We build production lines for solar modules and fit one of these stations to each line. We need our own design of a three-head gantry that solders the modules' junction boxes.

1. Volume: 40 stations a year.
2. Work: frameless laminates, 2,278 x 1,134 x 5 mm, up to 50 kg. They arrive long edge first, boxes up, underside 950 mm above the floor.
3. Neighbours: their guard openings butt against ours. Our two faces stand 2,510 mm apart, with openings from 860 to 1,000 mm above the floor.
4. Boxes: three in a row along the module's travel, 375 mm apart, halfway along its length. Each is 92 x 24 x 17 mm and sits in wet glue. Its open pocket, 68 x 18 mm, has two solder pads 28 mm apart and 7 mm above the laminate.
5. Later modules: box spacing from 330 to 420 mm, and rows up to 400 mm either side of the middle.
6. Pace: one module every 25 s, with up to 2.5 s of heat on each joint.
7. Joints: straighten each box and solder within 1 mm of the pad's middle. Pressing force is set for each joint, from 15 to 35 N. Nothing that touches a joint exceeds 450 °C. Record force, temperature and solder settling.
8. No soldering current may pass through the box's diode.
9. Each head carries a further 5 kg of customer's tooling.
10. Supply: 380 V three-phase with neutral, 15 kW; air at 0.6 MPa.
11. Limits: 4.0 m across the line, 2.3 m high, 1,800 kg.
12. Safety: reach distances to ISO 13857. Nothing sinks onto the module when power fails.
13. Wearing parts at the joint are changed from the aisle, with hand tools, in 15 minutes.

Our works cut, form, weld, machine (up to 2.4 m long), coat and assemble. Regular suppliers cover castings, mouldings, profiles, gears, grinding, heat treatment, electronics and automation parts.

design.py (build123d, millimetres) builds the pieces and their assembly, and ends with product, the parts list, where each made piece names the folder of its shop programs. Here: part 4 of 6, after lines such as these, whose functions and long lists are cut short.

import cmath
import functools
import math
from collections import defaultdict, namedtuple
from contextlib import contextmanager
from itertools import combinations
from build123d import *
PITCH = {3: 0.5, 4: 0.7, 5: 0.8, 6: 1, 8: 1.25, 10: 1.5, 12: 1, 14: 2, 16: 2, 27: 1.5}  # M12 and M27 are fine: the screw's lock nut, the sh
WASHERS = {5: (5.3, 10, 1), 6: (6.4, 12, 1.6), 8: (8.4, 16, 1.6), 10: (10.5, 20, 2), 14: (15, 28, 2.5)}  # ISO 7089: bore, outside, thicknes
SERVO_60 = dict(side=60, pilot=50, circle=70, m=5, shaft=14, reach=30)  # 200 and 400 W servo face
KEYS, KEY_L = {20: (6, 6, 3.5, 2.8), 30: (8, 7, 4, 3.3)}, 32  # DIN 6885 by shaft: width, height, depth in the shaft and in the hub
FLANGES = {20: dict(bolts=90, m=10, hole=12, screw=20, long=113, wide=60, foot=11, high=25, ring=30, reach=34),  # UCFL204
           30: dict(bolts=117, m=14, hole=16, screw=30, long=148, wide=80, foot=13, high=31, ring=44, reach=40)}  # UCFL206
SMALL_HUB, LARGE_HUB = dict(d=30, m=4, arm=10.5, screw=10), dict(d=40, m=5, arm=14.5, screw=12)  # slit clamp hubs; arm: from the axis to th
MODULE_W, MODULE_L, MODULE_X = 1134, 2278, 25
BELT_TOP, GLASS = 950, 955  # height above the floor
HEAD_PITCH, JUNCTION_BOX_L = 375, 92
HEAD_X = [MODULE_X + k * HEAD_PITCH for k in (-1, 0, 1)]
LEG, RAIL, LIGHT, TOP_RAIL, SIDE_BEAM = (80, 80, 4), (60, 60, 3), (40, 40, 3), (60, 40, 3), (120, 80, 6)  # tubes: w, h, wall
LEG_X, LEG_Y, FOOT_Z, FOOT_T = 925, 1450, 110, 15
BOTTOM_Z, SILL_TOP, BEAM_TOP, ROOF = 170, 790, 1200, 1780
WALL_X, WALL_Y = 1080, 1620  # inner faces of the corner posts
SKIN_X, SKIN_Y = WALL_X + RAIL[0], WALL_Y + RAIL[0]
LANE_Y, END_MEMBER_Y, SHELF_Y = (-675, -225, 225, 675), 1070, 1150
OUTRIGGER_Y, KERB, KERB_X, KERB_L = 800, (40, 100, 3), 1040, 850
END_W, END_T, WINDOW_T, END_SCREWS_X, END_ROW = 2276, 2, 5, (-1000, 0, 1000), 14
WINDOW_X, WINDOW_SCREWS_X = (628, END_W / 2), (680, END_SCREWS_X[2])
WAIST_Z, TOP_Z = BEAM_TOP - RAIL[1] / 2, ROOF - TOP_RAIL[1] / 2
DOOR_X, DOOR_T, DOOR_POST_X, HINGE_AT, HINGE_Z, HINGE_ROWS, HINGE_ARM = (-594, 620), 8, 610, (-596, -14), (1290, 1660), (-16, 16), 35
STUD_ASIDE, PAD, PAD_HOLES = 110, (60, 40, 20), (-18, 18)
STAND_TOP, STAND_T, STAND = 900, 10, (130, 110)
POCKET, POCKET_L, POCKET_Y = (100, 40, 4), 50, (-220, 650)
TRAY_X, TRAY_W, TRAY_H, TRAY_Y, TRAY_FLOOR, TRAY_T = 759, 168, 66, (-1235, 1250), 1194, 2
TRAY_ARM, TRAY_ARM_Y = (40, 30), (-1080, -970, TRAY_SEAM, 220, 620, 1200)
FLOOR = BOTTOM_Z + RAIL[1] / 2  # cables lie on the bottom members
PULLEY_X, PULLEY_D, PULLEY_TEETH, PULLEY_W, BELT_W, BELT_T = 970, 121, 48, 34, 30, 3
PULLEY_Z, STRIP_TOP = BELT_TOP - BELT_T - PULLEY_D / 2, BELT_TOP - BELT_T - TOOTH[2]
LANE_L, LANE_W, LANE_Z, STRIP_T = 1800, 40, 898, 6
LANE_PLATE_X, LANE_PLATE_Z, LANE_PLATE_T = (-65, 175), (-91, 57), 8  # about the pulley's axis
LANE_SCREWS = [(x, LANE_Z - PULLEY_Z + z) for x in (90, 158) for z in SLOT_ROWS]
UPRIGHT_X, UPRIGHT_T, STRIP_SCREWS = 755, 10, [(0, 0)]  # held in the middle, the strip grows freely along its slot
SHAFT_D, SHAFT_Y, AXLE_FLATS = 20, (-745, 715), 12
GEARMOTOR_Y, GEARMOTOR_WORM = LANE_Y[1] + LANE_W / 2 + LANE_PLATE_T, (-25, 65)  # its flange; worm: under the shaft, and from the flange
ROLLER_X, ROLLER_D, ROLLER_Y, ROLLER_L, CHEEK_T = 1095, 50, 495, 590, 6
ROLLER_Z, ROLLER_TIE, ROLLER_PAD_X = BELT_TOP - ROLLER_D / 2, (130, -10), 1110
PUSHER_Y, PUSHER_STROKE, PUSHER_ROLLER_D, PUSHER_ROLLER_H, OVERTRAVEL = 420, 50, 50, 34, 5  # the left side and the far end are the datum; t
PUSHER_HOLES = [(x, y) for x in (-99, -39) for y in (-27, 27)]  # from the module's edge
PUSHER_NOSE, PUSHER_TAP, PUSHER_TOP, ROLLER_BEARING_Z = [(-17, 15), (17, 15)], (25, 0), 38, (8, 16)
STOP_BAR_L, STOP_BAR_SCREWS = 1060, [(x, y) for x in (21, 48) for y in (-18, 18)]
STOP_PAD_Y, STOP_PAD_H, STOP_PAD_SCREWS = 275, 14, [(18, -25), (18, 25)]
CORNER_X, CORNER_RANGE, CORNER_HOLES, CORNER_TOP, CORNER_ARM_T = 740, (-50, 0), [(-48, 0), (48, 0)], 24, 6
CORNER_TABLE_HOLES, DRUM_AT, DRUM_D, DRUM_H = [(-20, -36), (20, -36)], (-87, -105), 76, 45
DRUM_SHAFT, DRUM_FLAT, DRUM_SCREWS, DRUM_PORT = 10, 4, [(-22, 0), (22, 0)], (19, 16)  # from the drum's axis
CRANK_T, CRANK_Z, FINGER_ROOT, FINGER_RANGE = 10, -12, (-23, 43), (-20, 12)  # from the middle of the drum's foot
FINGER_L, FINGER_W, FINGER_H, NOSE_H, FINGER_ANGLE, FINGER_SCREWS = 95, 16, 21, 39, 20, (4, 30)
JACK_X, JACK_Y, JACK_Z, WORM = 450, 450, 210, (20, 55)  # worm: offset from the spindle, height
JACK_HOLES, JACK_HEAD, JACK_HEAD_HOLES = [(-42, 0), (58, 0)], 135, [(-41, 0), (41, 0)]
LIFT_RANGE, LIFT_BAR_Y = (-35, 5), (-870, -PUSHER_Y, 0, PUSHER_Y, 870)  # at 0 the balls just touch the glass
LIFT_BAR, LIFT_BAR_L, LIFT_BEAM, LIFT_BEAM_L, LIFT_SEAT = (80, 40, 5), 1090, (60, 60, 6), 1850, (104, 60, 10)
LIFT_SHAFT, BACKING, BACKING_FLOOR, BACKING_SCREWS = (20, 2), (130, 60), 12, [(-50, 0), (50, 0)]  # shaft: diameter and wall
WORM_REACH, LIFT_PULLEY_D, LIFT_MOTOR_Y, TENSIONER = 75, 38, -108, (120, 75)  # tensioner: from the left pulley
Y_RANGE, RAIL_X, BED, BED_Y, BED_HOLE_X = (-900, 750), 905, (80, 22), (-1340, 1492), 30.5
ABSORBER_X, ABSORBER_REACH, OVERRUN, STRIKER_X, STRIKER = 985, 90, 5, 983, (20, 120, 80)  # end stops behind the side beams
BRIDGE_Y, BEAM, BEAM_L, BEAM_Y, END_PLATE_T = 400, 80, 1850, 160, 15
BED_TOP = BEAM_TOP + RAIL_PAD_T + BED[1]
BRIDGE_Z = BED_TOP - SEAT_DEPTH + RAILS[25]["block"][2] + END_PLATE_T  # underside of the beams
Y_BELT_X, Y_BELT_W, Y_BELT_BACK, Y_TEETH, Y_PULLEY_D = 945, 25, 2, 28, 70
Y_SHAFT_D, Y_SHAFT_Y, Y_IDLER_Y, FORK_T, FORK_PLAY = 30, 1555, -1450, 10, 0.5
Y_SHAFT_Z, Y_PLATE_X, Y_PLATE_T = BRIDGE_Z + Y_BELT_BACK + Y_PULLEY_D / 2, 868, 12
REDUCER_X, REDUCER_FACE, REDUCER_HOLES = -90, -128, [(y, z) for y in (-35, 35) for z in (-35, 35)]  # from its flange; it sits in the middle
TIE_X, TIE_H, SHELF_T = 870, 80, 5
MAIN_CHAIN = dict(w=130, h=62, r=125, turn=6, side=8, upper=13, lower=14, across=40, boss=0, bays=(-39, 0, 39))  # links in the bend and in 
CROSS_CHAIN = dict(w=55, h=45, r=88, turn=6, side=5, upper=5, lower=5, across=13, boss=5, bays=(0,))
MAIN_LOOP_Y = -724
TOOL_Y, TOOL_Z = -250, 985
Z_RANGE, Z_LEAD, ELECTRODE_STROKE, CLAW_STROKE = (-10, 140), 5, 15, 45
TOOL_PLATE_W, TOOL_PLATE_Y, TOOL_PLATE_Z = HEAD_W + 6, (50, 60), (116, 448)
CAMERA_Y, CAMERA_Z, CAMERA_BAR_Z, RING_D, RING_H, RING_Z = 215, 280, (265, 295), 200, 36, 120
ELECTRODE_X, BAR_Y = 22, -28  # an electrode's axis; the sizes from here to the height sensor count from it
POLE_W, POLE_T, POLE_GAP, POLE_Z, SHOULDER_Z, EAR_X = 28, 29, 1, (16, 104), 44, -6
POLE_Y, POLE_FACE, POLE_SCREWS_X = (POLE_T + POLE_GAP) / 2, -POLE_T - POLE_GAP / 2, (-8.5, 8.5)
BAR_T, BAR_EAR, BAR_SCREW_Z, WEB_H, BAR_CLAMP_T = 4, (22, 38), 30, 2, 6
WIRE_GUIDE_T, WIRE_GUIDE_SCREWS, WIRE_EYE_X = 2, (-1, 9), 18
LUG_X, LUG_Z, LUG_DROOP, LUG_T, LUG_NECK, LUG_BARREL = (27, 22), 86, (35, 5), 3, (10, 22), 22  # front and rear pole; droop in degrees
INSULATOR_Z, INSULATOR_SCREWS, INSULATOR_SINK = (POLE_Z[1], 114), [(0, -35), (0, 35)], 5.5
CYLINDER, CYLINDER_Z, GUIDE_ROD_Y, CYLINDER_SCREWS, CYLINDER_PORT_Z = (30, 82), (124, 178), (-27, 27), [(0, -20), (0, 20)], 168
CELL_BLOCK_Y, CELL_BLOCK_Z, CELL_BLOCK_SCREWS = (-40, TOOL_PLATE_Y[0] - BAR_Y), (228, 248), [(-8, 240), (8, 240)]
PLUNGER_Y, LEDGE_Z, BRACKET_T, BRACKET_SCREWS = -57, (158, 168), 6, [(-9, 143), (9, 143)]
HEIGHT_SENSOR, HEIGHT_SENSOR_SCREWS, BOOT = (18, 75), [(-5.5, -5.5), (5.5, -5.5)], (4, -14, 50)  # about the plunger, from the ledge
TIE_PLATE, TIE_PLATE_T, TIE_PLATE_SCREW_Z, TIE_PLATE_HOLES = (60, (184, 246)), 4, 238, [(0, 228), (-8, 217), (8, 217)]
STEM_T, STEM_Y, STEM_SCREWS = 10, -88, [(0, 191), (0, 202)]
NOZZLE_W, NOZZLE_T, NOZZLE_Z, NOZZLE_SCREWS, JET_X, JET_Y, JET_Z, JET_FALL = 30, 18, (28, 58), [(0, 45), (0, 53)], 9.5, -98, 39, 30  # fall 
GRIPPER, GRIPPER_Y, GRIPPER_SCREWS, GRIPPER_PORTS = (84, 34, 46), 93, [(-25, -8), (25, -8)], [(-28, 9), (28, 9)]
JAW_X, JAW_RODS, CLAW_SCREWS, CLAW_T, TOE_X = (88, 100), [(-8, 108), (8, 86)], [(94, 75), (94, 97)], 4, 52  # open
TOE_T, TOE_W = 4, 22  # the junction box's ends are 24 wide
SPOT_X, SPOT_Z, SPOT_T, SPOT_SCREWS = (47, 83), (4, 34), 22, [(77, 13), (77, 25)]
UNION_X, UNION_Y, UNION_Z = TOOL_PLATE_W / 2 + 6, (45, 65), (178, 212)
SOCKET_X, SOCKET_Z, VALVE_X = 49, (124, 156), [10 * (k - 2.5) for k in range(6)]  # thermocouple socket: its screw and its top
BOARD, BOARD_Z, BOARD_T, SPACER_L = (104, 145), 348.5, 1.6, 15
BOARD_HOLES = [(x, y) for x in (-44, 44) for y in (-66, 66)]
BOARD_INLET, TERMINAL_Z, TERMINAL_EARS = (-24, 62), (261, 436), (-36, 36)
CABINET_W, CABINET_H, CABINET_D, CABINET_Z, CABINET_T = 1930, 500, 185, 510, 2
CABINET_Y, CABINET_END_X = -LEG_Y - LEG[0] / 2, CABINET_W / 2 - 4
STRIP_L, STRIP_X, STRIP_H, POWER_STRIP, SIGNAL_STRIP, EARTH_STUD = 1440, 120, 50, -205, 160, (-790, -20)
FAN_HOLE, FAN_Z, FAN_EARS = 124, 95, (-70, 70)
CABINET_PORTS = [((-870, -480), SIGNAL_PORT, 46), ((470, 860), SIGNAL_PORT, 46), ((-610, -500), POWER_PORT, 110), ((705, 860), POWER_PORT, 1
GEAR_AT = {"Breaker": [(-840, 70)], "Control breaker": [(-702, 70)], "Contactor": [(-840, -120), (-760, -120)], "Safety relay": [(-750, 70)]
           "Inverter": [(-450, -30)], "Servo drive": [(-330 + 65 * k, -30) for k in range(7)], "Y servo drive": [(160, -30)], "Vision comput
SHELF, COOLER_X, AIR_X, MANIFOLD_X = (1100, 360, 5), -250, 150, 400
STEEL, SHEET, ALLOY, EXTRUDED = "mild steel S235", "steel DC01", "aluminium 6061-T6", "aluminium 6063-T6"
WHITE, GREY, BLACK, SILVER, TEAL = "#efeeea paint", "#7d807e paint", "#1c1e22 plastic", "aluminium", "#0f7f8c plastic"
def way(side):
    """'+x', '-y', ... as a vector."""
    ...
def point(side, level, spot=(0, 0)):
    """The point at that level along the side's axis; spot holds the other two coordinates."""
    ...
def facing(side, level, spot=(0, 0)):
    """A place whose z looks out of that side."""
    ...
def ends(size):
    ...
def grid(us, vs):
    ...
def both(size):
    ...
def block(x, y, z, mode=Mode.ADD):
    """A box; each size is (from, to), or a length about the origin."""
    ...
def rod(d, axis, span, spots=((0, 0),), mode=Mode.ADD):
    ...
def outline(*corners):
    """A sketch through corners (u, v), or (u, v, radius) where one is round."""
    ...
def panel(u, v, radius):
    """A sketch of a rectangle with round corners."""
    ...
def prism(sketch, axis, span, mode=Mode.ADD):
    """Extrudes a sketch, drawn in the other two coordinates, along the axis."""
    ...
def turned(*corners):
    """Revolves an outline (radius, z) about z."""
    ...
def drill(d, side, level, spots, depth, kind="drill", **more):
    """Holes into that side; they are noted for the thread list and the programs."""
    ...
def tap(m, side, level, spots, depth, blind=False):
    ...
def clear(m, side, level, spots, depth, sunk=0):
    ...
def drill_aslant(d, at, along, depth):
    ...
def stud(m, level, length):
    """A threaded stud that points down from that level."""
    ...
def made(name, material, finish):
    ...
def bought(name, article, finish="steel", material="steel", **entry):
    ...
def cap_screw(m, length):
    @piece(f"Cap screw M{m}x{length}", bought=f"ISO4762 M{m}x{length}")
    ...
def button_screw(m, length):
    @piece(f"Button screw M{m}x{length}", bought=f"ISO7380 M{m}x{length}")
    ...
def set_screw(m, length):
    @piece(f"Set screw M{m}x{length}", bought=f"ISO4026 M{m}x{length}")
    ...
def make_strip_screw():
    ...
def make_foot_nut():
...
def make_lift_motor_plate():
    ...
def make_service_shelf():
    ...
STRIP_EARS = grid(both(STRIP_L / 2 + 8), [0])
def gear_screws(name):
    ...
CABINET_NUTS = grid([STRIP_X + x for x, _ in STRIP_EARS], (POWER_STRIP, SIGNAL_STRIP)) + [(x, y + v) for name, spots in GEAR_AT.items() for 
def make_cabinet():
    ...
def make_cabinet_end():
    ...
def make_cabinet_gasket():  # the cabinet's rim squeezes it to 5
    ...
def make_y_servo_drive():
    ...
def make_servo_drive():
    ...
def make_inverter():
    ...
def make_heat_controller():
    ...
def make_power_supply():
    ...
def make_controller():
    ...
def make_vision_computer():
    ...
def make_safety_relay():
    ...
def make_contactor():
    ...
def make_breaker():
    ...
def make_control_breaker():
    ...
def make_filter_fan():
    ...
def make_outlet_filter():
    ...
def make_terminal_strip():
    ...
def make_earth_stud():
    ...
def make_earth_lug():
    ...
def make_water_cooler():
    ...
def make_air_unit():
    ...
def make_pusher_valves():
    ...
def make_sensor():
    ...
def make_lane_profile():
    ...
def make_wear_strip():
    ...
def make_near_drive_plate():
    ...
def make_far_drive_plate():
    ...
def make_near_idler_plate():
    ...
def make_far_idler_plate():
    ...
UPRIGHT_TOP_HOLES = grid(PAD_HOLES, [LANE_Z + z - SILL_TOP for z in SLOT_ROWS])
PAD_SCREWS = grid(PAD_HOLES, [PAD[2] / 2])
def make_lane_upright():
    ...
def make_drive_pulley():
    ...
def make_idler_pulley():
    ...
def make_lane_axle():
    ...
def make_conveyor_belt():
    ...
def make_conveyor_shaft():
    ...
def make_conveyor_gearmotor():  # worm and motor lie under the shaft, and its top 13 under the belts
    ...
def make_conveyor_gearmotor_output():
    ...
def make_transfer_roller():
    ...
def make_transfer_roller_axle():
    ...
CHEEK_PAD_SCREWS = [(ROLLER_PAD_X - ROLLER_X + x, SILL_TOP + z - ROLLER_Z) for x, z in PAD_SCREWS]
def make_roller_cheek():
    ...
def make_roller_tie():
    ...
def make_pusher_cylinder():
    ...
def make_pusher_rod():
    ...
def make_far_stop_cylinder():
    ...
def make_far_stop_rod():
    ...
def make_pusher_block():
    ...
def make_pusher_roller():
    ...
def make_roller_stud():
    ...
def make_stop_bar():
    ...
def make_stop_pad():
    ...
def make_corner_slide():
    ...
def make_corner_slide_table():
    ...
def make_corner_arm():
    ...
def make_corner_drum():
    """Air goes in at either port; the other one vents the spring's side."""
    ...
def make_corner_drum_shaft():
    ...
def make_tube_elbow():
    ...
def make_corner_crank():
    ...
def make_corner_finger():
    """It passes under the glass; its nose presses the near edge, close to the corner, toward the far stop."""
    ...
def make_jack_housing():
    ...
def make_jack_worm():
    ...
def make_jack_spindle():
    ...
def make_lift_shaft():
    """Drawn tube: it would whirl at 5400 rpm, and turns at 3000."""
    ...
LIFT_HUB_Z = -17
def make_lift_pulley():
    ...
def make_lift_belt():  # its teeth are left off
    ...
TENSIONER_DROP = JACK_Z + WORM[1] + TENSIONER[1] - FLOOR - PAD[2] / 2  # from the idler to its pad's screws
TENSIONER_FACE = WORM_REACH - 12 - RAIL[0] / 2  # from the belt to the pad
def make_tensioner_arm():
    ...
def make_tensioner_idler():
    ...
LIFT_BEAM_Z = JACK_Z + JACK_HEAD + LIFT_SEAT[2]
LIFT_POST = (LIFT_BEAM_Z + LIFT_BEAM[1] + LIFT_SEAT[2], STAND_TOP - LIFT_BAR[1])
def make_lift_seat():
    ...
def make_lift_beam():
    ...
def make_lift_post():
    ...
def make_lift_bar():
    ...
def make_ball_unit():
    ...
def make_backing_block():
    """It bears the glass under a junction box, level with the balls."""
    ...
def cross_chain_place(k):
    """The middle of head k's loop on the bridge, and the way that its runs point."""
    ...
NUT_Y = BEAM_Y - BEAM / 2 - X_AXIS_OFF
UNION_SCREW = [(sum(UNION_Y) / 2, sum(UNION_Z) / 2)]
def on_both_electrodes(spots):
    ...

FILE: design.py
@bought("Pole pad", "self-adhesive insulating thermal pad 28 x 60 x 1, 3 W/m K", "#8a8f96 plastic", "silicone", grams=5)
def make_pole_pad():
    with BuildPart() as part:
        block(POLE_W, POLE_GAP, (SHOULDER_Z, SHOULDER_Z + 60))
    return part.part


@made("Hot bar", "stainless steel 304", "blackened steel")
def make_hot_bar():
    """The current runs down one leg and up the other. The web between them is the thinnest and hottest place, and the thermocouple is welded to its middle: 2 milliohm, 500 A."""
    (low, high), edge, gap = BAR_EAR, POLE_Y + 8, BAR_T / 2
    rear = [(5, 0, 1), (5, 8, 4), (10, low, 3), (edge, low, 3), (edge, high, 3), (gap, high, 1), (gap, WEB_H, 1)]
    with BuildPart() as part:
        prism(outline(*rear, *[(-y, *rest) for y, *rest in reversed(rear)]), "x", BAR_T)
        clear(5, "+x", BAR_T / 2, grid(both(POLE_Y), [BAR_SCREW_Z]), BAR_T)
    return part.part


@made("Bar clamp", STEEL, "blackened steel")
def make_bar_clamp():
    with BuildPart() as part:
        prism(panel(16, BAR_EAR, 2), "x", BAR_CLAMP_T)
        tap(5, "+x", BAR_CLAMP_T / 2, [(0, BAR_SCREW_Z)], BAR_CLAMP_T)
    return part.part


@made("Wire guide", "phenolic laminate", BLACK)
def make_wire_guide():
    """Its eye leads the thermocouple's wire past the junction box."""
    t = WIRE_GUIDE_T
    with BuildPart() as part:
        prism(outline((EAR_X - 1, -9, 3), (POLE_W / 2 - 2, -9, 4), (WIRE_EYE_X + 5, -3, 3), (WIRE_EYE_X + 5, 3, 3), (POLE_W / 2 - 2, 9, 4), (EAR_X - 1, 9, 3)), "y", t)
        clear(3, "-y", -t / 2, grid((*WIRE_GUIDE_SCREWS, WIRE_EYE_X), [0]), t)
    return part.part


LUG_MOUTH = Plane((*LUG_NECK, 0), x_dir=(0, 0, 1), z_dir=(1, 1, 0)).offset(LUG_BARREL)


@bought("Cable lug", "copper tube lug 95 mm2, M8, angled 45 degrees", "zinc steel", "copper", grams=45)
def make_cable_lug():
    with BuildPart() as part:
        prism(outline((-10, -10, 9), (10, -10), (10, 10), (-10, 10, 9)), "x", (0, LUG_T))
        with BuildSketch(Plane((LUG_T / 2, 10, 0), x_dir=(0, 0, 1), z_dir=(0, 1, 0))):
            Rectangle(20, LUG_T)
        with BuildSketch(LUG_MOUTH.offset(-LUG_BARREL)):
            Rectangle(12, 11)
        loft()
        with BuildSketch(LUG_MOUTH):
            Circle(8.5)
        extrude(amount=-LUG_BARREL)
        clear(8, "+x", LUG_T, [(0, 0)], LUG_T)
    return part.part


@made("Sensor bracket", ALLOY, WHITE)
def make_sensor_bracket():
    back, nose, (under, top) = -CYLINDER[1] / 2, PLUNGER_Y - 12, LEDGE_Z
    with BuildPart() as part:
        prism(outline((back, top), (nose, top), (nose, under), (back - BRACKET_T, under, 4.5), (back - BRACKET_T, 130), (back, 130)), "x", POLE_W + 1)
        clear(4, "-y", back - BRACKET_T, BRACKET_SCREWS, BRACKET_T)
        drill(8, "+z", top, [(0, PLUNGER_Y)], top - under)
        clear(3, "+z", top, [(x, PLUNGER_Y + y) for x, y in HEIGHT_SENSOR_SCREWS], top - under)
    return part.part


DISPLACEMENT = "linear displacement sensor 18 x 18, stroke 25, 24 V, with through rod and plug"


def cap_spigot(mode):
    seam = HEIGHT_SENSOR[1] - 6
    rod(10, "z", (seam - 2, seam), mode=mode)
    rod(12, "z", (seam - 4, seam - 2), mode=mode)


@bought("Height sensor", DISPLACEMENT, SILVER, "aluminium", grams=45)
def make_height_sensor():
    side, long = HEIGHT_SENSOR
    with BuildPart() as part:
        prism(panel(side, side, 1.5), "z", (0, long - 6))
        cap_spigot(Mode.SUBTRACT)
        rod(5.05, "z", (0, long), mode=Mode.SUBTRACT)
        tap(3, "-z", 0, HEIGHT_SENSOR_SCREWS, 8)
    return part.part


@bought("Height sensor cap", DISPLACEMENT, BLACK, "PA6", grams=3)
def make_height_sensor_cap():
    side, long = HEIGHT_SENSOR
    with BuildPart() as part:
        prism(panel(side, side, 1.5), "z", (long - 6, long))
        cap_spigot(Mode.ADD)
        rod(5.2, "z", (0, long), mode=Mode.SUBTRACT)
    return part.part


@bought("Height sensor plug", DISPLACEMENT, BLACK, "PA6", grams=8)
def make_height_sensor_plug():
    side = HEIGHT_SENSOR[0]
    with BuildPart() as part:
        prism(panel(side, (1, 30), 2), "y", (BOOT[1] - 5, -side / 2))
        rod(7, "z", (30, BOOT[2]), [BOOT[:2]])
        rod(5, "y", (BOOT[1] - 6, BOOT[1] - 5), [(-2, 22)])  # its screw
    return part.part


@bought("Height sensor plunger", DISPLACEMENT, grams=20)
def make_height_sensor_plunger():
    foot = INSULATOR_Z[1] - LEDGE_Z[1]
    with BuildPart() as part:
        turned((0, foot), (3.5, foot), (3.5, foot + 5), (2.5, foot + 5), (2.5, HEIGHT_SENSOR[1] + ELECTRODE_STROKE + 5), (0, HEIGHT_SENSOR[1] + ELECTRODE_STROKE + 5))
        stud(4, foot, 8)
    return part.part


TIE_PLATE_Y = BAR_Y + CELL_BLOCK_Y[0] - TIE_PLATE_T  # its face


@made("Tie plate", ALLOY, SILVER)
def make_tie_plate():
    t = TIE_PLATE_T
    with BuildPart() as part:
        prism(panel(*TIE_PLATE, 2), "y", (TIE_PLATE_Y, TIE_PLATE_Y + t))
        clear(4, "-y", TIE_PLATE_Y, on_both_electrodes([(0, TIE_PLATE_SCREW_Z)]) + STEM_SCREWS, t)
        drill(6, "-y", TIE_PLATE_Y, TIE_PLATE_HOLES, t)
    return part.part


@made("Nozzle stem", ALLOY, SILVER)
def make_nozzle_stem():
    back, top, foot = STEM_Y + STEM_T, STEM_SCREWS[1][1] + 7, JET_Z + 1
    with BuildPart() as part:
        prism(outline((TIE_PLATE_Y, top), (STEM_Y, top, 5), (STEM_Y, foot), (back, foot, 2), (back, TIE_PLATE[1][0] - 8, 5), (TIE_PLATE_Y, TIE_PLATE[1][0])), "x", STEM_T)
        tap(4, "+y", TIE_PLATE_Y, STEM_SCREWS, 10, blind=True)
        tap(3, "-y", STEM_Y, NOZZLE_SCREWS, STEM_T)
    return part.part


@made("Air nozzle", "PTFE", "white plastic")
def make_air_nozzle():
    """One jet for each hot bar cools the joint before the bar lifts."""
    (low, high), front, fall = NOZZLE_Z, STEM_Y - NOZZLE_T, math.radians(JET_FALL)
    chin = STEM_Y - (JET_Z - low) * math.tan(fall)
    y, z = (STEM_Y + chin) / 2, (JET_Z + low) / 2
    with BuildPart() as part:
        prism(outline((STEM_Y, high), (front, high, 1), (front, low, 2), (chin, low), (STEM_Y, JET_Z)), "x", NOZZLE_W)
        clear(3, "-y", front, NOZZLE_SCREWS, NOZZLE_T)
        tap(5, "+z", high, grid(both(JET_X), [JET_Y]), 12)
        drill(5 - PITCH[5], "+z", high, grid(both(JET_X), [JET_Y]), high - z - 2)
        for x in both(JET_X):
            drill_aslant(2, Vector(x, y, z), Vector(0, -math.cos(fall), math.sin(fall)), (y - JET_Y) / math.cos(fall))
    return part.part


@bought("Thermocouple socket", "duplex miniature socket for two type K thermocouples", "yellow plastic", "PA6", grams=14)
def make_thermocouple_socket():
    back, (screw, top) = TOOL_PLATE_Y[0], SOCKET_Z
    with BuildPart() as part:
        block(16, (back - 14, back), (screw + 6, top))
        block(10, (back - 3, back), (screw - 5, screw + 6))
        clear(4, "-y", back - 3, [(0, screw)], 3)
    return part.part


FITTING_L = 15


def push_in_fitting(tube_d, thread):
    r = tube_d / 2 + 2
    with BuildPart() as part:
        turned((0, 0), (r, 0), (r, FITTING_L - 2), (r + 0.5, FITTING_L - 2), (r + 0.5, FITTING_L), (0, FITTING_L))
        stud(5, 0, thread)
        rod(2.5, "z", (-thread, FITTING_L), mode=Mode.SUBTRACT)
    return part.part


@bought("Tube fitting", "push-in fitting M5 for a 6 mm tube", "white plastic", "brass", grams=6)
def make_tube_fitting():
    return push_in_fitting(6, 5)


@bought("Nozzle fitting", "push-in fitting M5, long thread, for a 4 mm tube", "white plastic", "brass", grams=5)
def make_nozzle_fitting():
    return push_in_fitting(4, 10)


@bought("Water union", "twin push-in union for two 6 mm tubes", "white plastic", "PA6", grams=18)
def make_water_union():
    low, high = UNION_Z
    with BuildPart() as part:
        rod(11, "z", UNION_Z, grid([0], UNION_Y))
        block(12, UNION_Y, (low + 9, high - 9))
        rod(4, "z", UNION_Z, grid([0], UNION_Y), Mode.SUBTRACT)
        clear(4, "+x", 6, UNION_SCREW, 12)
    return part.part


CLAW_GRIPPER = "wide-opening parallel air gripper with a cylinder for each jaw, bore 12, stroke 2 x 45, 0.6 MPa, with reed switch"
CLAW_Y = GRIPPER_Y - (GRIPPER[1] + CLAW_T) / 2


@bought("Claw cylinder", CLAW_GRIPPER, "#a4a7ad paint", "aluminium", grams=310)
def make_claw_cylinder():  # the pinion that keeps its jaws in step is left out
    long, deep, high = GRIPPER
    with BuildPart() as part:
        prism(panel(deep, (RING_Z - high, RING_Z), 2), "x", long)
        rod(8.05, "x", long, [(s * y, z) for s in both(1) for y, z in JAW_RODS], Mode.SUBTRACT)
        tap(5, "+z", RING_Z, GRIPPER_SCREWS, 7.5)
    return part.part


@bought("Claw jaw", CLAW_GRIPPER, "#b4b6ba paint", grams=120)
def make_claw_jaw():
    deep = GRIPPER[1]
    with BuildPart() as part:
        block(JAW_X, deep, (68, RING_Z - 3))
        rod(8, "x", (-10, JAW_X[0]), JAW_RODS)
        rod(9, "x", JAW_X, [(-y, z) for y, z in JAW_RODS], Mode.SUBTRACT)  # for the other jaw's rods
        for side, y in zip(("-y", "+y"), ends(deep)):
            tap(4, side, y, CLAW_SCREWS, 10)
    return part.part


@made("Claw", "stainless steel 304", "stainless steel")
def make_claw():
    """The toes centre the junction box on its wet glue. For soldering the claws close behind the electrodes, and their lights shine on the joint."""
    inner, outer = JAW_X
    with BuildPart() as part:
        prism(outline((inner - 2, 112, 3), (inner - 2, 68, 6), (70, 48, 6), (70, 8, 4), (64, 1, 3), (TOE_X + TOE_T, 1), (TOE_X + TOE_T, -7), (72, -7, 4), (inner - 2, 8, 6), (inner - 2, 42, 6), (outer, 60, 6), (outer, 112, 3)), "y", CLAW_T)
        clear(4, "+y", CLAW_T / 2, CLAW_SCREWS + SPOT_SCREWS, CLAW_T)
    return part.part


@made("Toe", "stainless steel 304", "stainless steel")
def make_toe():
    """Welded across the claw's end, it is wide enough to turn a skewed junction box."""
    with BuildPart() as part:
        prism(outline((TOE_X, -7, 1.5), (TOE_X + TOE_T, -7), (TOE_X + TOE_T, 1), (TOE_X, 1, 1.5)), "y", TOE_W)
    return part.part


@bought("Spot light", "LED spot light, red, 24 V 2 W", "#ff2038 plastic", "PC", grams=40)
def make_spot_light():
    with BuildPart() as part:
        prism(panel(SPOT_X, SPOT_Z, 5), "y", SPOT_T)
        tap(4, "-y", -SPOT_T / 2, SPOT_SCREWS, SPOT_T)
    return part.part


@bought("Terminal block", "plug-in terminal block, two levels of twelve poles, 24 V 8 A", "#d8d6d2 plastic", "PA6", grams=45)
def make_terminal_block():
    with BuildPart() as part:
        block(60, 22, (0, 34))
        block(82, 12, (0, 3))
        with Locations((0, 0, 34)), GridLocations(4.6, 9, 12, 2):
            Box(2.6, 6, 8, mode=Mode.SUBTRACT)
        clear(4, "+z", 3, grid(TERMINAL_EARS, [0]), 3)
    return part.part


@bought("Board spacer", "hexagon spacer M3 x 15, male and female", "brass", "brass", grams=3)
def make_board_spacer():
    with BuildPart() as part:
        with BuildSketch():
            RegularPolygon(2.75, 6, major_radius=False)
        extrude(amount=SPACER_L)
        stud(3, 0, 6)
        tap(3, "+z", SPACER_L, [(0, 0)], 8)
    return part.part


@made("Sensor board", "FR4", BLACK)
def make_sensor_board():
    with BuildPart() as part:
        prism(panel(*BOARD, 3), "z", (0, BOARD_T))
        drill(3.2, "+z", BOARD_T, BOARD_HOLES, BOARD_T)
    return part.part


# ================================================================ putting it together
PLACES, BODIES, JOINS, JOINTS, COUPLES, DRIVES, CABLES, TOOLS, BENCHES = defaultdict(list), {"frame": []}, [], [], [], [], [], [], [[]]
MAKERS, BOXES, MOTORS, CYLINDERS, ELBOWS, CHAINS, LOOPS = {}, {}, {}, {}, {}, {}, []
LUGS, SIDES = defaultdict(list), ((-1, "left"), (1, "right"))
Corner, Laid = namedtuple("Corner", "body at radius"), namedtuple("Laid", "chain sense links hinges")


def xyz(vector):
    return [round(v, 3) for v in vector]


class Seat:
    """A frame of reference on a body; what is put on it enters the lists of copies, bodies and steps."""

    def __init__(self, place=Location(), body="frame"):
        self.place, self.body = place, body

    def at(self, place):
        return Seat(self.place * place, self.body)

    def on(self, body):
        return Seat(self.place, body)

    def point(self, *local):
        return xyz((self.place * Pos(*local)).position)

    def __call__(self, x, y, z, radius=None):
        """A corner of a cable's way."""
        return Corner(self.body, (self.place * Pos(x, y, z)).position, radius)

    def way(self, side):
        return xyz((self.place * Pos(way(side))).position - self.place.position)

    def put(self, make, side=None, at=Location(), travel=150):
        """Brings a copy in from that side, or along a list of moves; without a side it comes with the last one, as part of its unit."""
        PLACES[make.name].append(self.place * at)
        MAKERS[make.name] = make
        copy = f"{make.name}-{len(PLACES[make.name])}"
        BODIES.setdefault(self.body, []).append(copy)
        if side is None:
            BENCHES[-1][-1]["put"].append(copy)
        elif side in ("wound", "threaded"):  # a belt is laid round its pulleys and then tensioned
            BENCHES[-1].append({"put": [copy], "in_place": side})
        elif isinstance(travel, list):
            BENCHES[-1].append({"put": [copy], "path": travel})
        else:
            BENCHES[-1].append({"put": [copy], "from": self.way(side), "travel": travel})
        return copy

    def fasten(self, make, side, level, spots, travel):
        return [self.put(make, None if k else side, facing(side, level, spot), travel) for k, spot in enumerate(spots)]

    def screw(self, m, length, side, level, spots, kind=cap_screw, travel=0):
        """Screws whose heads bear at that level on that side; on all that turns or travels they are set with thread-locker."""
        return self.fasten(kind(m, length), side, level, spots, travel or length + 2 * m)

    def washed_screw(self, m, length, side, level, spots, kind=cap_screw, sunk=0):
        """Screws on washers, which lie at that level."""
        self.fasten(washer(m), side, level, spots, sunk + 20)
        self.screw(m, length, side, level + int(side[0] + "1") * WASHERS[m][2], spots, kind, sunk + length + 2 * m)

    def dowel(self, d, length, side, level, spots, into):
        """Pins whose outer ends lie at that level; they are tight in the copy into."""
        pins = self.fasten(dowel_pin(d, length), side, level - int(side[0] + "1") * length, spots, length + 10)
        JOINS.extend([pin, into, "press"] for pin in pins)

    def lock(self, m, length, side, radius, spot, travel=30):
        """A set screw whose tip bears at that radius."""
        return self.fasten(set_screw(m, length), side, int(side[0] + "1") * (radius + length), [spot], travel)

    def joint(self, kind, body, side, at=(0, 0, 0), travel=None, **more):
        """A body that moves on this one; the joint takes the body's name."""
        JOINTS.append({"name": body, "type": kind, "on": self.body, "moves": body, "at": self.point(*at), "axis": self.way(side)} | ({"range": list(travel)} if travel else {}) | more)
        return self.on(body)


@contextmanager
def bench(name, **arrival):
    """What is put inside is built aside, and then arrives as one."""
    BENCHES.append([])
    yield
    steps = BENCHES.pop()
    BENCHES[-1] += [{"group": name, "steps": steps}, {"put": ["@" + name], **arrival}]


def coming(seat, side, travel):
    return {"from": seat.way(side), "travel": travel}


def placed(copy):
    name, _, number = copy.rpartition("-")
    return Seat(PLACES[name][int(number) - 1])


def last(make):
    return f"{make.name}-{len(PLACES[make.name])}"


def put_sheet(seat, make, side, travel, back=None, level=0, nuts=(), stud=None, gasket=None):
    """A sheet arrives with clinch nuts pressed into its back, its earth stud (side, level, spot, thickness), and a gasket at that place."""
    with bench(f"{make.name.lower()} {len(PLACES[make.name]) + 1}", **coming(seat, side, travel)):
        sheet = seat.put(make, "+z")
        JOINS.extend([nut, sheet, "press"] for nut in seat.fasten(make_clinch_nut, back, level, nuts, 10))
        if stud:
            face = seat.at(facing(*stud[:3]))
            JOINS.append([face.put(make_earth_stud, "-z", Pos(0, 0, -stud[3]), 20), sheet, "press"])
            face.put(make_earth_lug, "+z", travel=20)
        if gasket:
            JOINS.append([seat.put(make_cabinet_gasket, back, gasket, 20), sheet, "glue"])
    return sheet


def set_rivet_nuts(tube_copy, m, side, level, spots):
    JOINS.extend([nut, tube_copy, "crimp"] for nut in placed(tube_copy).fasten(rivet_nut(m), side, level, spots, 20))


def snap_in(seat, make, sheet):
    JOINS.append([seat.put(make, "-z", travel=12), sheet, "snap"])


def drive(joint, by, rated, peak, speed, **more):
    DRIVES.append({"joint": joint, "by": list(by), "rated": rated, "peak": peak, "speed": speed, **more})


def weld(copies):
    """Fillet welds wherever two of these copies meet face to face."""
    for copy in copies:
        BOXES[copy] = (placed(copy).place * MAKERS[copy.rpartition("-")[0]]()).bounding_box()
    for a, b in combinations(copies, 2):
        shared = sorted(min(p, q) - max(r, s) for p, q, r, s in zip(BOXES[a].max, BOXES[b].max, BOXES[a].min, BOXES[b].min))
        if shared[0] > -0.01 and shared[1] > 1 and shared[2] > 15:
            JOINS.append([a, b, "weld"])


BASE = Seat()
HAND = {1: Location(), -1: Rot(0, 0, 180)}
CABINET = BASE.at(facing("-y", CABINET_Y, (0, CABINET_Z)))
SERVICES = BASE.at(Pos(0, (SHELF_Y + LEG_Y) / 2, FLOOR))
FRONT, REAR = BASE.at(Pos(0, -SKIN_Y, 0)), BASE.at(Rot(0, 0, 180) * Pos(0, -SKIN_Y, 0))
JACKS = [Pos(MODULE_X + x, y, JACK_Z) for x, y in grid(both(JACK_X), both(JACK_Y))]
LIFT_BELT = Pos(MODULE_X - JACK_X + WORM[0], JACK_Y + WORM_REACH - 12, JACK_Z + WORM[1])
ABSORBERS = [BASE.at(Pos(x, BRIDGE_Y + end + s * (STRIKER[1] / 2 + OVERRUN + ABSORBER_REACH), BEAM_TOP) * HAND[s]) for x in both(ABSORBER_X) for s, end in zip(both(1), Y_RANGE)]
MAIN_LOOP = Pos(TRAY_X, MAIN_LOOP_Y, TRAY_FLOOR + TRAY_T + MAIN_CHAIN["r"] + MAIN_CHAIN["h"] / 2) * Rot(0, 0, 90)


def build_frame():
    parts = []

    def add(make, spots, z, side="+z", turn=None, travel=150):
        """turn: the coordinate (0 or 1) by whose sign a copy faces outward."""
        for spot in spots:
            parts.append(BASE.at(Pos(*spot, z) * HAND[-1 if turn is not None and spot[turn] < 0 else 1]).put(make, side, travel=travel))
        return parts[-len(spots):]

    legs, walls, end_rails = grid(both(LEG_X), both(LEG_Y)), grid(both(WALL_X + RAIL[0] / 2), [0]), grid([0], both(WALL_Y + RAIL[0] / 2))
    middles, lintels, outriggers = grid(both(LEG_X), [0]), grid(both(SKIN_X - LIGHT[0] / 2), [0]), both((WALL_X + LEG_X + LEG[0] / 2) / 2)
    sill_z, beam_foot, lintel_foot = SILL_TOP - RAIL[1] / 2, BEAM_TOP - SIDE_BEAM[1], ROOF - TOP_RAIL[1] - LIGHT[1]
    stands = [(MODULE_X + x, -END_MEMBER_Y) for x in (-CORNER_X, 0, CORNER_X)] + [(MODULE_X, END_MEMBER_Y)]
    add(make_foot_plate, legs + middles, FOOT_Z)
    add(make_tall_leg, legs, (FOOT_Z + beam_foot) / 2)
    add(make_short_leg, middles, (FOOT_Z + SILL_TOP - LEG[1]) / 2)
    add(make_cross_member, grid([0], (-LEG_Y, 0, LEG_Y)), BOTTOM_Z, "+y")
    add(make_bottom_rail, grid(both(LEG_X), both(LEG_Y / 2)), BOTTOM_Z, "+x", 0)
    add(make_floor_member, grid([0], (*both(JACK_Y), SHELF_Y)), BOTTOM_Z)
    add(make_jack_seat, [(jack.position.X, jack.position.Y) for jack in JACKS[::2]], JACK_Z)
    parts.extend(BASE.at(jack * Rot(180, 0, 0) * Pos(0, 0, 10)).put(make_jack_seat, "-z") for jack in JACKS[1::2])
    parts.append(BASE.at(JACKS[0] * Pos(WORM[0], LIFT_MOTOR_Y, WORM[1])).put(make_lift_motor_plate, "+z"))
    parts.append(BASE.put(make_pad, "+z", Pos(LIFT_BELT.position.X + TENSIONER[0], JACK_Y + (RAIL[0] - PAD[1]) / 2, FLOOR) * HAND[-1]))
    parts.append(SERVICES.put(make_service_shelf, "+z"))
    add(make_chain_tray, [(TRAY_X, 0)], FLOOR)
    add(make_rear_chain_tray, [(TRAY_X, 0)], FLOOR)
    add(make_sill, middles, SILL_TOP - LEG[1] / 2, "+x", 0)
    add(make_cross_member, grid([0], LANE_Y + both(END_MEMBER_Y)), sill_z)
    parts.extend(BASE.put(make_pad, "+z", Pos(-s * UPRIGHT_X, y, SILL_TOP) * HAND[s]) for y in LANE_Y for s in (1, -1))
    add(make_stand_post, stands, (SILL_TOP + STAND_TOP - STAND_T) / 2)
    add(make_stand_plate, [(x, y + OVERTRAVEL * (x == MODULE_X and y < 0)) for x, y in stands], STAND_TOP, turn=1)
    parts.append(put_sheet(CABINET, make_cabinet, "+z", 150, "-z", 0, CABINET_NUTS, ("+z", CABINET_T, EARTH_STUD, CABINET_T)))
    for s, back in ((-1, "+x"), (1, "-x")):
        parts.append(put_sheet(CABINET.at(Pos(s * CABINET_END_X, 0, 0)), make_cabinet_end, "+z", 200, back, -s * CABINET_T / 2, grid(FAN_EARS, [FAN_Z])))
    add(make_outrigger, grid(outriggers, both(LEG_Y)), BOTTOM_Z, "+x", 0)
    add(make_outrigger, grid(outriggers, both(LEG_Y) + both(OUTRIGGER_Y)), sill_z, "+x", 0)
    add(make_kerb, grid(both(KERB_X), both(WALL_Y - KERB_L / 2)), SILL_TOP + 50)
    side_rails = add(make_side_rail, walls, BOTTOM_Z, "+x", 0) + add(make_side_rail, walls, sill_z, "+x", 0)
    parts.extend(BASE.put(make_pad, "+z", Pos(x, y - s * (ROLLER_L - PAD[1]) / 2, SILL_TOP) * HAND[s]) for x, y in grid(both(ROLLER_PAD_X), both(ROLLER_Y)) for s in (1, -1))
    add(make_side_beam, grid(both(RAIL_X), [0]), BEAM_TOP - SIDE_BEAM[1] / 2)
    add(make_lifting_pocket, grid([(SIDE_BEAM[0] + POCKET_L) / 2 - RAIL_X], POCKET_Y), BEAM_TOP - 30, "+x")
    add(make_tray_arm, grid([TRAY_X + 1], TRAY_ARM_Y), TRAY_FLOOR - TRAY_ARM[1] / 2, "-x")
    add(make_chain_tray, [(TRAY_X, 0)], TRAY_FLOOR)
    parts.append(put_sheet(BASE.at(Pos(TRAY_X, 0, TRAY_FLOOR)), make_rear_chain_tray, "+z", 150, "-z", 0, CHAIN_TRAY_NUTS))
    parts.extend(seat.put(make_absorber_block, "+z", Pos(0, -TRAY_ARM[1] / 2, 0)) for seat in ABSORBERS)
    add(make_y_bearing_plate, grid(both(Y_PLATE_X), [Y_SHAFT_Y]), Y_SHAFT_Z, turn=0)
    add(make_inner_idler_fork, grid(both(Y_BELT_X - (LANE_W + FORK_T) / 2), [Y_IDLER_Y]), Y_SHAFT_Z)
    add(make_outer_idler_fork, grid(both(Y_BELT_X + (LANE_W + FORK_T) / 2), [Y_IDLER_Y]), Y_SHAFT_Z, travel=80)
    add(make_corner_post, grid(both(WALL_X + RAIL[0] / 2), both(WALL_Y + RAIL[0] / 2)), (ROOF + BOTTOM_Z - RAIL[1] / 2) / 2, "+y", 1)
    low_rails, waist_rails = (add(make_end_rail, end_rails, z, "+y", 1) for z in (BOTTOM_Z, WAIST_Z))
    side_rails += add(make_side_rail, walls, WAIST_Z, "+x", 0)
    add(make_y_reducer_plate, [(-REDUCER_X, Y_SHAFT_Y)], Y_SHAFT_Z)
    hinge_post, lock_post = add(make_door_post, grid(both(DOOR_POST_X), [TOP_RAIL[1] / 2 - SKIN_Y]), sum(DOOR_POST_Z) / 2)
    add(make_middle_post, lintels, (BEAM_TOP + lintel_foot) / 2)
    add(make_lintel, lintels, lintel_foot + LIGHT[1] / 2, "+x", 0)
    side_rails += add(make_top_side_rail, walls, TOP_Z, turn=0)
    top_rails = add(make_top_end_rail, end_rails, TOP_Z, turn=1)
    weld(parts)
    for copy in side_rails:
        set_rivet_nuts(copy, 5, "+x", RAIL[0] / 2, SIDE_RAIL_NUTS)
    for copy in side_rails[-2:]:  # the top ones carry the roof
        set_rivet_nuts(copy, 5, "+z", TOP_RAIL[1] / 2, ROOF_NUTS)
    for k, upper_x in enumerate((WINDOW_NUTS_X + both(WINDOW_SCREWS_X[1]), END_SCREWS_X)):  # front, rear
        for rails, spots in ((low_rails, grid(END_SCREWS_X, [END_ROW])), (waist_rails, grid(END_SCREWS_X, [-END_ROW]) + grid(upper_x, [END_ROW])), (top_rails, grid(upper_x, [0]))):
            set_rivet_nuts(rails[k], 5, "+y", RAIL[0] / 2, spots)
    set_rivet_nuts(hinge_post, 5, "-y", -TOP_RAIL[1] / 2, HINGE_NUTS)
    set_rivet_nuts(lock_post, 5, "-x", -TOP_RAIL[0] / 2, LOCK_NUTS)
    set_rivet_nuts(top_rails[0], 4, "+z", TOP_RAIL[1] / 2, LAMP_NUTS)
    for x, y in legs + middles:
        with bench(f"foot {x} {y}", **coming(BASE, "-z", 80)):
            BASE.put(make_levelling_foot, "+z", Pos(x, y, 0))
            BASE.put(make_foot_nut, "+z", Pos(x, y, FOOT_Z - FOOT_T - 14.8), 80)

def build_services():
    for number, ((left, right), y, height) in enumerate(CABINET_PORTS, 1):
        seat = CABINET.at(Pos((left + right) / 2, y, 0))
        snap_in(seat, entry_plate(number, right - left, height, seat), last(make_cabinet))
    for s, side, make in ((-1, "-x", make_outlet_filter), (1, "+x", make_filter_fan)):
        seat = CABINET.at(facing(side, s * (CABINET_END_X + CABINET_T / 2), (0, FAN_Z)))
        seat.put(make, "+z", travel=[[70 * s, 0, 0], [0, 150, 0], [400 * s, 0, 0]])
        seat.screw(4, 8, "+z", 3, grid(FAN_EARS, [0]), travel=30)
    for make in (make_breaker, make_control_breaker, make_contactor, make_safety_relay, make_power_supply, make_controller, make_inverter, make_servo_drive, make_y_servo_drive, make_heat_controller, make_vision_computer):
        for x, y in GEAR_AT[make.name]:
            seat = CABINET.at(Pos(x, y, CABINET_T))
            seat.put(make, "+z", travel=250)
            seat.screw(4, 8, "+z", 3, gear_screws(make.name))
    for y in (POWER_STRIP, SIGNAL_STRIP):
        seat = CABINET.at(Pos(STRIP_X, y, CABINET_T))
        seat.put(make_terminal_strip, "+z", travel=250)
        seat.screw(4, 8, "+z", 3, STRIP_EARS)
    for make, x, screws in ((make_water_cooler, COOLER_X, grid(both(215), both(100))), (make_air_unit, AIR_X, grid(both(90), [0])), (make_pusher_valves, MANIFOLD_X, grid(both(90), [0]))):
        seat = SERVICES.at(Pos(x, 0, SHELF[2]))
        seat.put(make, "+y", travel=600)
        seat.screw(5, 8, "+z", 3, screws)


def clamp_hubs(seat, hub, part, shafts, rows=HUB_ROWS):
    """Draws the slit hubs of a coupling or pulley shut on their shafts."""
    seat.screw(hub["m"], hub["screw"], "-y", HUB_SEAT, grid([hub["arm"]], rows), travel=60)
    JOINS.extend([part, shaft, "clamp"] for shaft in shafts)


def mount_servo(seat, rotor_body, case, rotor, size, reach=0):
    """The seat's z runs along the shaft, from the flange."""
    pair = seat.put(case, "-z", travel=70), seat.on(rotor_body).put(rotor)
    seat.screw(size["m"], 16 if size["m"] == 5 else 20, "-z", -8, servo_holes(size), travel=reach)
    case_box = case().bounding_box()
    MOTORS[rotor_body] = seat.at(Pos(0, case_box.max.Y, case_box.min.Z))
    return pair


def build_pusher(seat, body, datum):
    """A datum pusher closes to the end of its stroke at 0.6 MPa; the one opposite presses the glass against it at 0.3 MPa, with stroke to spare.
    At the sides 2 x 140 N stand against 2 x 70 N. The far stop's 245 N stand against the near stop's 70 N and 18 N of each corner finger."""
    spare = 0 if datum else OVERTRAVEL
    case, plunger, newtons = (make_far_stop_cylinder, make_far_stop_rod, (245, 290)) if body == "far stop" else (make_pusher_cylinder, make_pusher_rod, (140, 185) if datum else (70, 92))
    rod_seat = seat.joint("slide", body, "+x", (-10, 0, 18), (-spare, PUSHER_STROKE - spare))
    cylinder = CYLINDERS[body] = seat.at(Pos(-spare, 0, 0))
    drive(body, (cylinder.put(case, "+z", travel=60), rod_seat.put(plunger)), *newtons, 100)
    cylinder.screw(5, 25, "+z", 15, PUSHER_HOLES)
    rod_seat.put(make_pusher_block, "+x", travel=60)
    rod_seat.screw(5, 20, "+x", 9, PUSHER_NOSE)
    return rod_seat


def fit_roller(seat, body):
    wheel, (low, high) = seat.joint("hinge", body, "+z"), ROLLER_BEARING_Z
    with bench(body, **coming(seat, "+z", 40)):
        roller = wheel.put(make_pusher_roller, "+z")
        JOINS.append([wheel.put(make_roller_bearing_outer, "-z", Pos(0, 0, low), 30), roller, "press"])
        JOINS.append([seat.put(make_roller_bearing_inner, None, Pos(0, 0, low)), seat.put(make_roller_stud, "-z", travel=30), "press"])
    seat.washed_screw(8, 25, "+z", high, [(0, 0)], button_screw)


def build_lift():
    lift = BASE.joint("slide", "lift", "+z", JACKS[0].position, LIFT_RANGE)
    coupling_y, pulleys = WORM_REACH + 1, []
    for body, near, far in (("left lift shaft", *JACKS[:2]), ("right lift shaft", *JACKS[2:])):
        shaft = BASE.joint("hinge", body, "+y", (near * Pos(WORM[0], 0, WORM[1])).position)
        axis = shaft.at(Pos(near.position.X + WORM[0], 0, JACK_Z + WORM[1]))
        couplings = [axis.at(Pos(0, s * (JACK_Y - coupling_y), 0) * Rot(90 * s, 0, 0) * Rot(0, 0, 90 + 90 * s)) for s in both(1)]
        with bench(body, path=[[0, 0, 120], [0, -700, 0], [math.copysign(1000, near.position.X), 0, 0]]):
            line, worms = axis.put(make_lift_shaft, "+z"), []
            for seat, jack, side in zip(couplings, (near, far), ("-y", "+y")):
                coupling = seat.put(make_line_coupling, "-z", travel=60)
                BASE.at(jack).put(make_jack_housing, side, travel=60)
                worms.append(shaft.at(jack).put(make_jack_worm))
                spindle = lift.at(jack).put(make_jack_spindle)
                clamp_hubs(seat, LARGE_HUB, coupling, (worms[-1], line))
        for jack in (near, far):
            BASE.at(jack).screw(6, 16, "+z", 10, JACK_HOLES)
        with bench(body + " beam", path=[[0, 0, 120], [0, 2800, 0]]):
            seats = [lift.put(make_lift_seat, "+z", jack * Pos(0, 0, JACK_HEAD)) for jack in (near, far)]
            weld(seats + [lift.put(make_lift_beam, "+z", Pos(near.position.X, 0, LIFT_BEAM_Z + LIFT_BEAM[1] / 2))])
        for jack in (near, far):
            lift.at(jack).screw(6, 20, "+z", JACK_HEAD + LIFT_SEAT[2], JACK_HEAD_HOLES, travel=80)
        pulley = axis.at(Pos(0, JACK_Y + WORM_REACH - 12, 0) * Rot(-90, 0, 0))
        pulleys.append(pulley.put(make_lift_pulley, "+z", travel=60))
        clamp_hubs(pulley, SMALL_HUB, pulleys[-1], worms[1:], [LIFT_HUB_Z])
        if near is JACKS[0]:
            # All four jacks raise the lift, 1 mm a turn; the couple names the one beside the belt
            COUPLES.append({"follows": body, "drive": "lift", "ratio": 360, "between": [worms[1], spindle], "unit": True})
            coupling = axis.at(Pos(0, -JACK_Y - coupling_y + 3, 0) * Rot(90, 0, 0) * Rot(0, 0, 180))
            coupling.put(make_coupling, "+z", travel=70)
            motor = mount_servo(axis.on("frame").at(Pos(0, LIFT_MOTOR_Y - JACK_Y, 0) * Rot(-90, 0, 0) * Rot(0, 0, 90)), body, make_braked_motor, make_braked_motor_rotor, SERVO_60, 200)
            clamp_hubs(coupling, SMALL_HUB, last(make_coupling), (worms[0], motor[1]))
            drive("lift", motor, 2300, 6800, 50, brake=True)
    tensioner = BASE.at(LIFT_BELT * Pos(TENSIONER[0], 0, TENSIONER[1]))
    tensioner.put(make_tensioner_arm, "+y", travel=60)
    idler = tensioner.joint("hinge", "lift idler", "+y").put(make_tensioner_idler, None, Rot(90, 0, 0))
    tensioner.screw(6, 20, "+y", 8 - TENSIONER_FACE, grid(PAD_HOLES, [-TENSIONER_DROP]))
    belt = BASE.put(make_lift_belt, "wound", LIFT_BELT)
    COUPLES.append({"follows": "lift idler", "drive": "left lift shaft", "between": [idler, pulleys[0]], "belt": belt})
    COUPLES.append({"follows": "right lift shaft", "drive": "left lift shaft", "between": pulleys[::-1], "belt": belt})

    frame = lift.at(Pos(MODULE_X, 0, 0))
    for k, y in enumerate(LIFT_BAR_Y):
        feet = [frame.at(Pos(x, y, LIFT_POST[0] - LIFT_SEAT[2]) * Rot(0, 0, 90)) for x in both(JACK_X)]
        with bench(f"lift portal {k + 1}", **coming(BASE, "+z", 600)):
            parts = [foot.put(make_lift_seat, "+z") for foot in feet] + [frame.put(make_lift_post, "+z", Pos(x, y, sum(LIFT_POST) / 2)) for x in both(JACK_X)]
            weld(parts + [frame.put(make_lift_bar, "+z", Pos(0, y, STAND_TOP - LIFT_BAR[1] / 2))])
        for foot in feet:
            foot.screw(6, 20, "+z", LIFT_SEAT[2], JACK_HEAD_HOLES, travel=[[0, 0, 40], [150, 0, 0], [0, 3000, 0]])
    lift.fasten(make_ball_unit, "+z", STAND_TOP, grid(HEAD_X, [y for y in LIFT_BAR_Y if y]), 60)
    for x in HEAD_X:
        seat = lift.at(Pos(x, 0, STAND_TOP))
        seat.put(make_backing_block, "+z", travel=60)
        seat.washed_screw(6, 20, "+z", BACKING_FLOOR, BACKING_SCREWS, sunk=BELT_TOP - STAND_TOP)
    fit_sensor(frame.at(Pos(HEAD_PITCH / 2, 0, STAND_TOP)))
    for k, (s, y) in enumerate(grid(both(1), both(PUSHER_Y))):
        rod_seat = build_pusher(frame.at(Pos(0, y, STAND_TOP) * HAND[s] * Pos(MODULE_W / 2, 0, 0)), f"side pusher {k + 1}", datum=s < 0)
        fit_roller(rod_seat.at(Pos(*PUSHER_TAP, PUSHER_TOP)), f"side roller {k + 1}")


def fit_elbow(seat, name, side, level, spot, heading):
    ELBOWS[name] = seat.at(Plane(point(side, level, spot), x_dir=heading, z_dir=way(side)).location)
    ELBOWS[name].put(make_tube_elbow, "+z", travel=20)


def fit_sensor(seat):
    seat.put(make_sensor, "+z", travel=30)
    seat.screw(4, 10, "+z", 4, [(0, 0)])


def fit_idler(seat, make, make_axle, body, arrival):
    """An idler with its bearings and axle, along the seat's z."""
    wheel = seat.joint("hinge", body, "+z")
    with bench(body, **arrival):
        pulley = wheel.put(make, "+z")
        spindle = seat.put(make_axle, "+z", travel=70)
        for side, z in (("+z", PULLEY_W / 2 - 12), ("-z", -PULLEY_W / 2)):
            JOINS.append([wheel.put(make_idler_bearing_outer, side, Pos(0, 0, z), 40), pulley, "press"])
            JOINS.append([seat.put(make_idler_bearing_inner, None, Pos(0, 0, z)), spindle, "press"])
    return pulley


def bolt_flange(seat, bore):
    size = FLANGES[bore]
    seat.washed_screw(size["m"], size["screw"], "+z", size["foot"], flange_bolts(bore))


def fit_flange_bearing(seat, body, bore):
    housing, insert = (make_flange_bearing_housing, make_flange_bearing_insert) if bore == SHAFT_D else (make_y_bearing_housing, make_y_bearing_insert)
    seat.put(housing, "+z", travel=150)
    seat.on(body).put(insert)
    bolt_flange(seat, bore)


def lock_flange_bearing(seat, bore):
    seat.lock(5, 5, "+y", bore / 2, (0, FLANGES[bore]["reach"] - 4.5))


def build_conveyor():
    shaft = BASE.joint("hinge", "conveyor", "+y", (-PULLEY_X, 0, PULLEY_Z))
    plate_y, outer = (LANE_W + LANE_PLATE_T) / 2, LANE_W / 2 + LANE_PLATE_T
    with bench("conveyor", path=[[0, 0, 125], [2400, 0, 0]]):
        shaft.put(make_conveyor_shaft, "+z", Pos(-PULLEY_X, 0, PULLEY_Z))
        for y in reversed(LANE_Y):
            lane, name, driven = BASE.at(Pos(0, y, 0)), f"lane {LANE_Y.index(y) + 1}", y + outer == GEARMOTOR_Y
            left, right = lane.at(Pos(-PULLEY_X, 0, PULLEY_Z)), lane.at(Pos(PULLEY_X, 0, PULLEY_Z) * HAND[-1])
            bearing, wheel, motor = left.at(facing("-y", -outer)), left.on("conveyor").at(facing("+y", 0) * HAND[-1]), left.at(facing("+y", outer) * HAND[-1])
            for key_y in [y] + [GEARMOTOR_Y + GEARMOTOR_WORM[1]] * driven:
                shaft.put(make_key, "+z", Pos(-PULLEY_X, key_y, PULLEY_Z), 20)
            with bench(name, **coming(BASE, "-y", y - SHAFT_Y[0] + 200)):
                lane.put(make_lane_profile, "+z", Pos(0, 0, LANE_Z))
                lane.put(make_wear_strip, "+x", Pos(0, 0, STRIP_TOP), LANE_L + 20)
                lane.fasten(make_strip_screw, "+z", STRIP_TOP - 0.3, STRIP_SCREWS, 40)
                left.put(make_far_drive_plate, "+y", Pos(0, plate_y, 0), 30)
                right.put(make_far_idler_plate, "-y", Pos(0, -plate_y, 0), 30)
                driver = wheel.put(make_drive_pulley, "-z", travel=60)
                idler = fit_idler(right.at(facing("+y", 0)), make_idler_pulley, make_lane_axle, name + " idler", coming(BASE, "-y", 60))
                belt = lane.put(make_conveyor_belt, "wound", Pos(0, 0, PULLEY_Z))
                left.put(make_near_drive_plate, "-y", Pos(0, -plate_y, 0), 30)
                right.put(make_near_idler_plate, "+y", Pos(0, plate_y, 0), 30)
                left.screw(6, 55, "-y", -outer, LANE_SCREWS)
                right.screw(6, 55, "+y", outer, LANE_SCREWS)
                right.screw(4, 70, "-x", LANE_PLATE_X[0], grid(both(plate_y), [0]))
                fit_flange_bearing(bearing, "conveyor", SHAFT_D)
                if driven:
                    drive("conveyor", (motor.put(make_conveyor_gearmotor, "+z"), motor.on("conveyor").put(make_conveyor_gearmotor_output)), 38, 60, 420)
                    bolt_flange(motor, SHAFT_D)
                for s in (1, -1):
                    upright = lane.at(Pos(-s * UPRIGHT_X, 0, SILL_TOP) * HAND[s] * Pos(0, -LANE_W / 2, 0))
                    upright.put(make_lane_upright, "-y", travel=30)
                    upright.screw(6, 35, "-y", -UPRIGHT_T, UPRIGHT_TOP_HOLES)
                wheel.lock(8, 12, "+y", SHAFT_D / 2 + KEYS[SHAFT_D][1] - KEYS[SHAFT_D][2], (0, 0), 60)
            lock_flange_bearing(bearing.on("conveyor"), SHAFT_D)
            if driven:
                motor.on("conveyor").lock(5, 5, "-y", SHAFT_D / 2, (0, 108))
            COUPLES.append({"follows": name + " idler", "drive": "conveyor", "between": [idler, driver], "belt": belt})
    for y, s in grid(LANE_Y, (1, -1)):
        BASE.at(Pos(-s * UPRIGHT_X, y, SILL_TOP) * HAND[s]).washed_screw(6, 25, "-y", -PAD[1] / 2 - UPRIGHT_T, PAD_SCREWS)

    for k, (s, y) in enumerate(grid(both(1), both(ROLLER_Y))):
        seat, name = BASE.at(Pos(s * ROLLER_X, y, ROLLER_Z) * HAND[s]), f"transfer roller {k + 1}"
        with bench(name, **coming(seat, "+x", 250)):
            seat.put(make_transfer_roller_axle, "+z")
            seat.joint("hinge", name, "+y").put(make_transfer_roller)
            for side, hand in (("-y", -1), ("+y", 1)):
                seat.put(make_roller_cheek, side, Pos(0, hand * (ROLLER_L + CHEEK_T) / 2, 0), 30)
                if hand < 0:
                    seat.put(make_roller_tie, "+z", Pos(ROLLER_TIE[0], 0, ROLLER_TIE[1]))
                seat.screw(8, 20, side, hand * (ROLLER_L / 2 + CHEEK_T), [(0, 0), ROLLER_TIE], button_screw)
        for side, hand in (("-y", -1), ("+y", 1)):
            seat.screw(6, 20, side, hand * (ROLLER_L / 2 + CHEEK_T), CHEEK_PAD_SCREWS)


def build_aligners():
    for name, angle in (("near stop", -90), ("far stop", 90)):
        bar = build_pusher(BASE.at(Pos(MODULE_X, 0, STAND_TOP) * Rot(0, 0, angle) * Pos(MODULE_L / 2, 0, 0)), name, datum=angle > 0).at(Pos(0, 0, PUSHER_TOP))
        bar.put(make_stop_bar, "+z", travel=40)
        bar.screw(6, 20, "-z", -12, STOP_BAR_SCREWS)
        for y in both(STOP_PAD_Y):
            pad = bar.at(Pos(0, y, 10))
            pad.put(make_stop_pad, "+z", travel=30)
            pad.screw(4, 16, "+z", 7, STOP_PAD_SCREWS)
    for side, s in (("left", -1), ("right", 1)):
        name, seat = f"{side} corner", BASE.at(Pos(MODULE_X + s * CORNER_X, -END_MEMBER_Y, STAND_TOP))
        table = seat.joint("slide", name, "+y", (0, 0, 10), CORNER_RANGE)  # it takes drum and finger out of the module's way
        drive(name, (seat.put(make_corner_slide, "+z", HAND[s], 60), table.put(make_corner_slide_table)), 50, 60, 100)  # at 0.3 MPa
        seat.screw(5, 16, "+z", 8, CORNER_HOLES, travel=120)
        CYLINDERS[name], arm, flip = seat, table.at(Pos(0, 0, CORNER_TOP + CORNER_ARM_T)), Rot(0, 90 - 90 * s, 0)
        drum = arm.at(Pos(s * DRUM_AT[0], DRUM_AT[1], 0))
        lever = drum.joint("hinge", f"{side} finger", "-z" if s > 0 else "+z", travel=FINGER_RANGE)
        finger = lever.at(Pos(s * FINGER_ROOT[0], FINGER_ROOT[1], CRANK_Z + CRANK_T / 2) * Rot(0, 0, 90 + s * (90 + FINGER_ANGLE)))
        with bench(name + " unit", **coming(BASE, "+z", 60)):
            arm.put(make_corner_arm, "+z", Pos(0, 0, -CORNER_ARM_T / 2) * flip)
            drive(lever.body, (drum.put(make_corner_drum, "+z", travel=40), lever.put(make_corner_drum_shaft)), 2, 2, 90)
            drum.screw(5, 16, "-z", -CORNER_ARM_T, DRUM_SCREWS)
            lever.put(make_corner_crank, "-z", Pos(0, 0, CRANK_Z) * flip, 30)
            lever.lock(5, 8, "-y", DRUM_FLAT, (0, CRANK_Z))
            finger.put(make_corner_finger, "+z", travel=70)
            finger.screw(4, 25, "+z", FINGER_H - 5, grid(FINGER_SCREWS, [0]), travel=70)
            fit_elbow(drum, name, "+z", DRUM_H, (-s * DRUM_PORT[0], DRUM_PORT[1]), (4 * s, -1, 0))
        arm.screw(5, 12, "+z", 0, CORNER_TABLE_HOLES)


BRIDGE = BASE.joint("slide", "bridge", "+y", (RAIL_X, BRIDGE_Y, BED_TOP + 15), Y_RANGE).at(Pos(0, BRIDGE_Y, BRIDGE_Z))
HEADS = [BRIDGE.at(Pos(x, TOOL_Y - BRIDGE_Y, TOOL_Z - BRIDGE_Z)) for x in HEAD_X]
CROSS_DRIVES = [BRIDGE.at(Pos(x, y, BEAM / 2) * turn) for x, y, turn in zip(HEAD_X, (-NUT_Y, NUT_Y, -NUT_Y), (Location(), Rot(0, 0, 180), Rot(0, 180, 0)))]
CROSS_LOOPS = [BRIDGE.at(Pos(x, y, BEAM + TIE_H + TRAY_T + CROSS_CHAIN["r"] + CROSS_CHAIN["h"] / 2) * HAND[hand]) for x, y, hand in map(cross_chain_place, range(3))]
REDUCER_SEAT = BASE.at(Pos(-REDUCER_X, Y_SHAFT_Y, Y_SHAFT_Z))
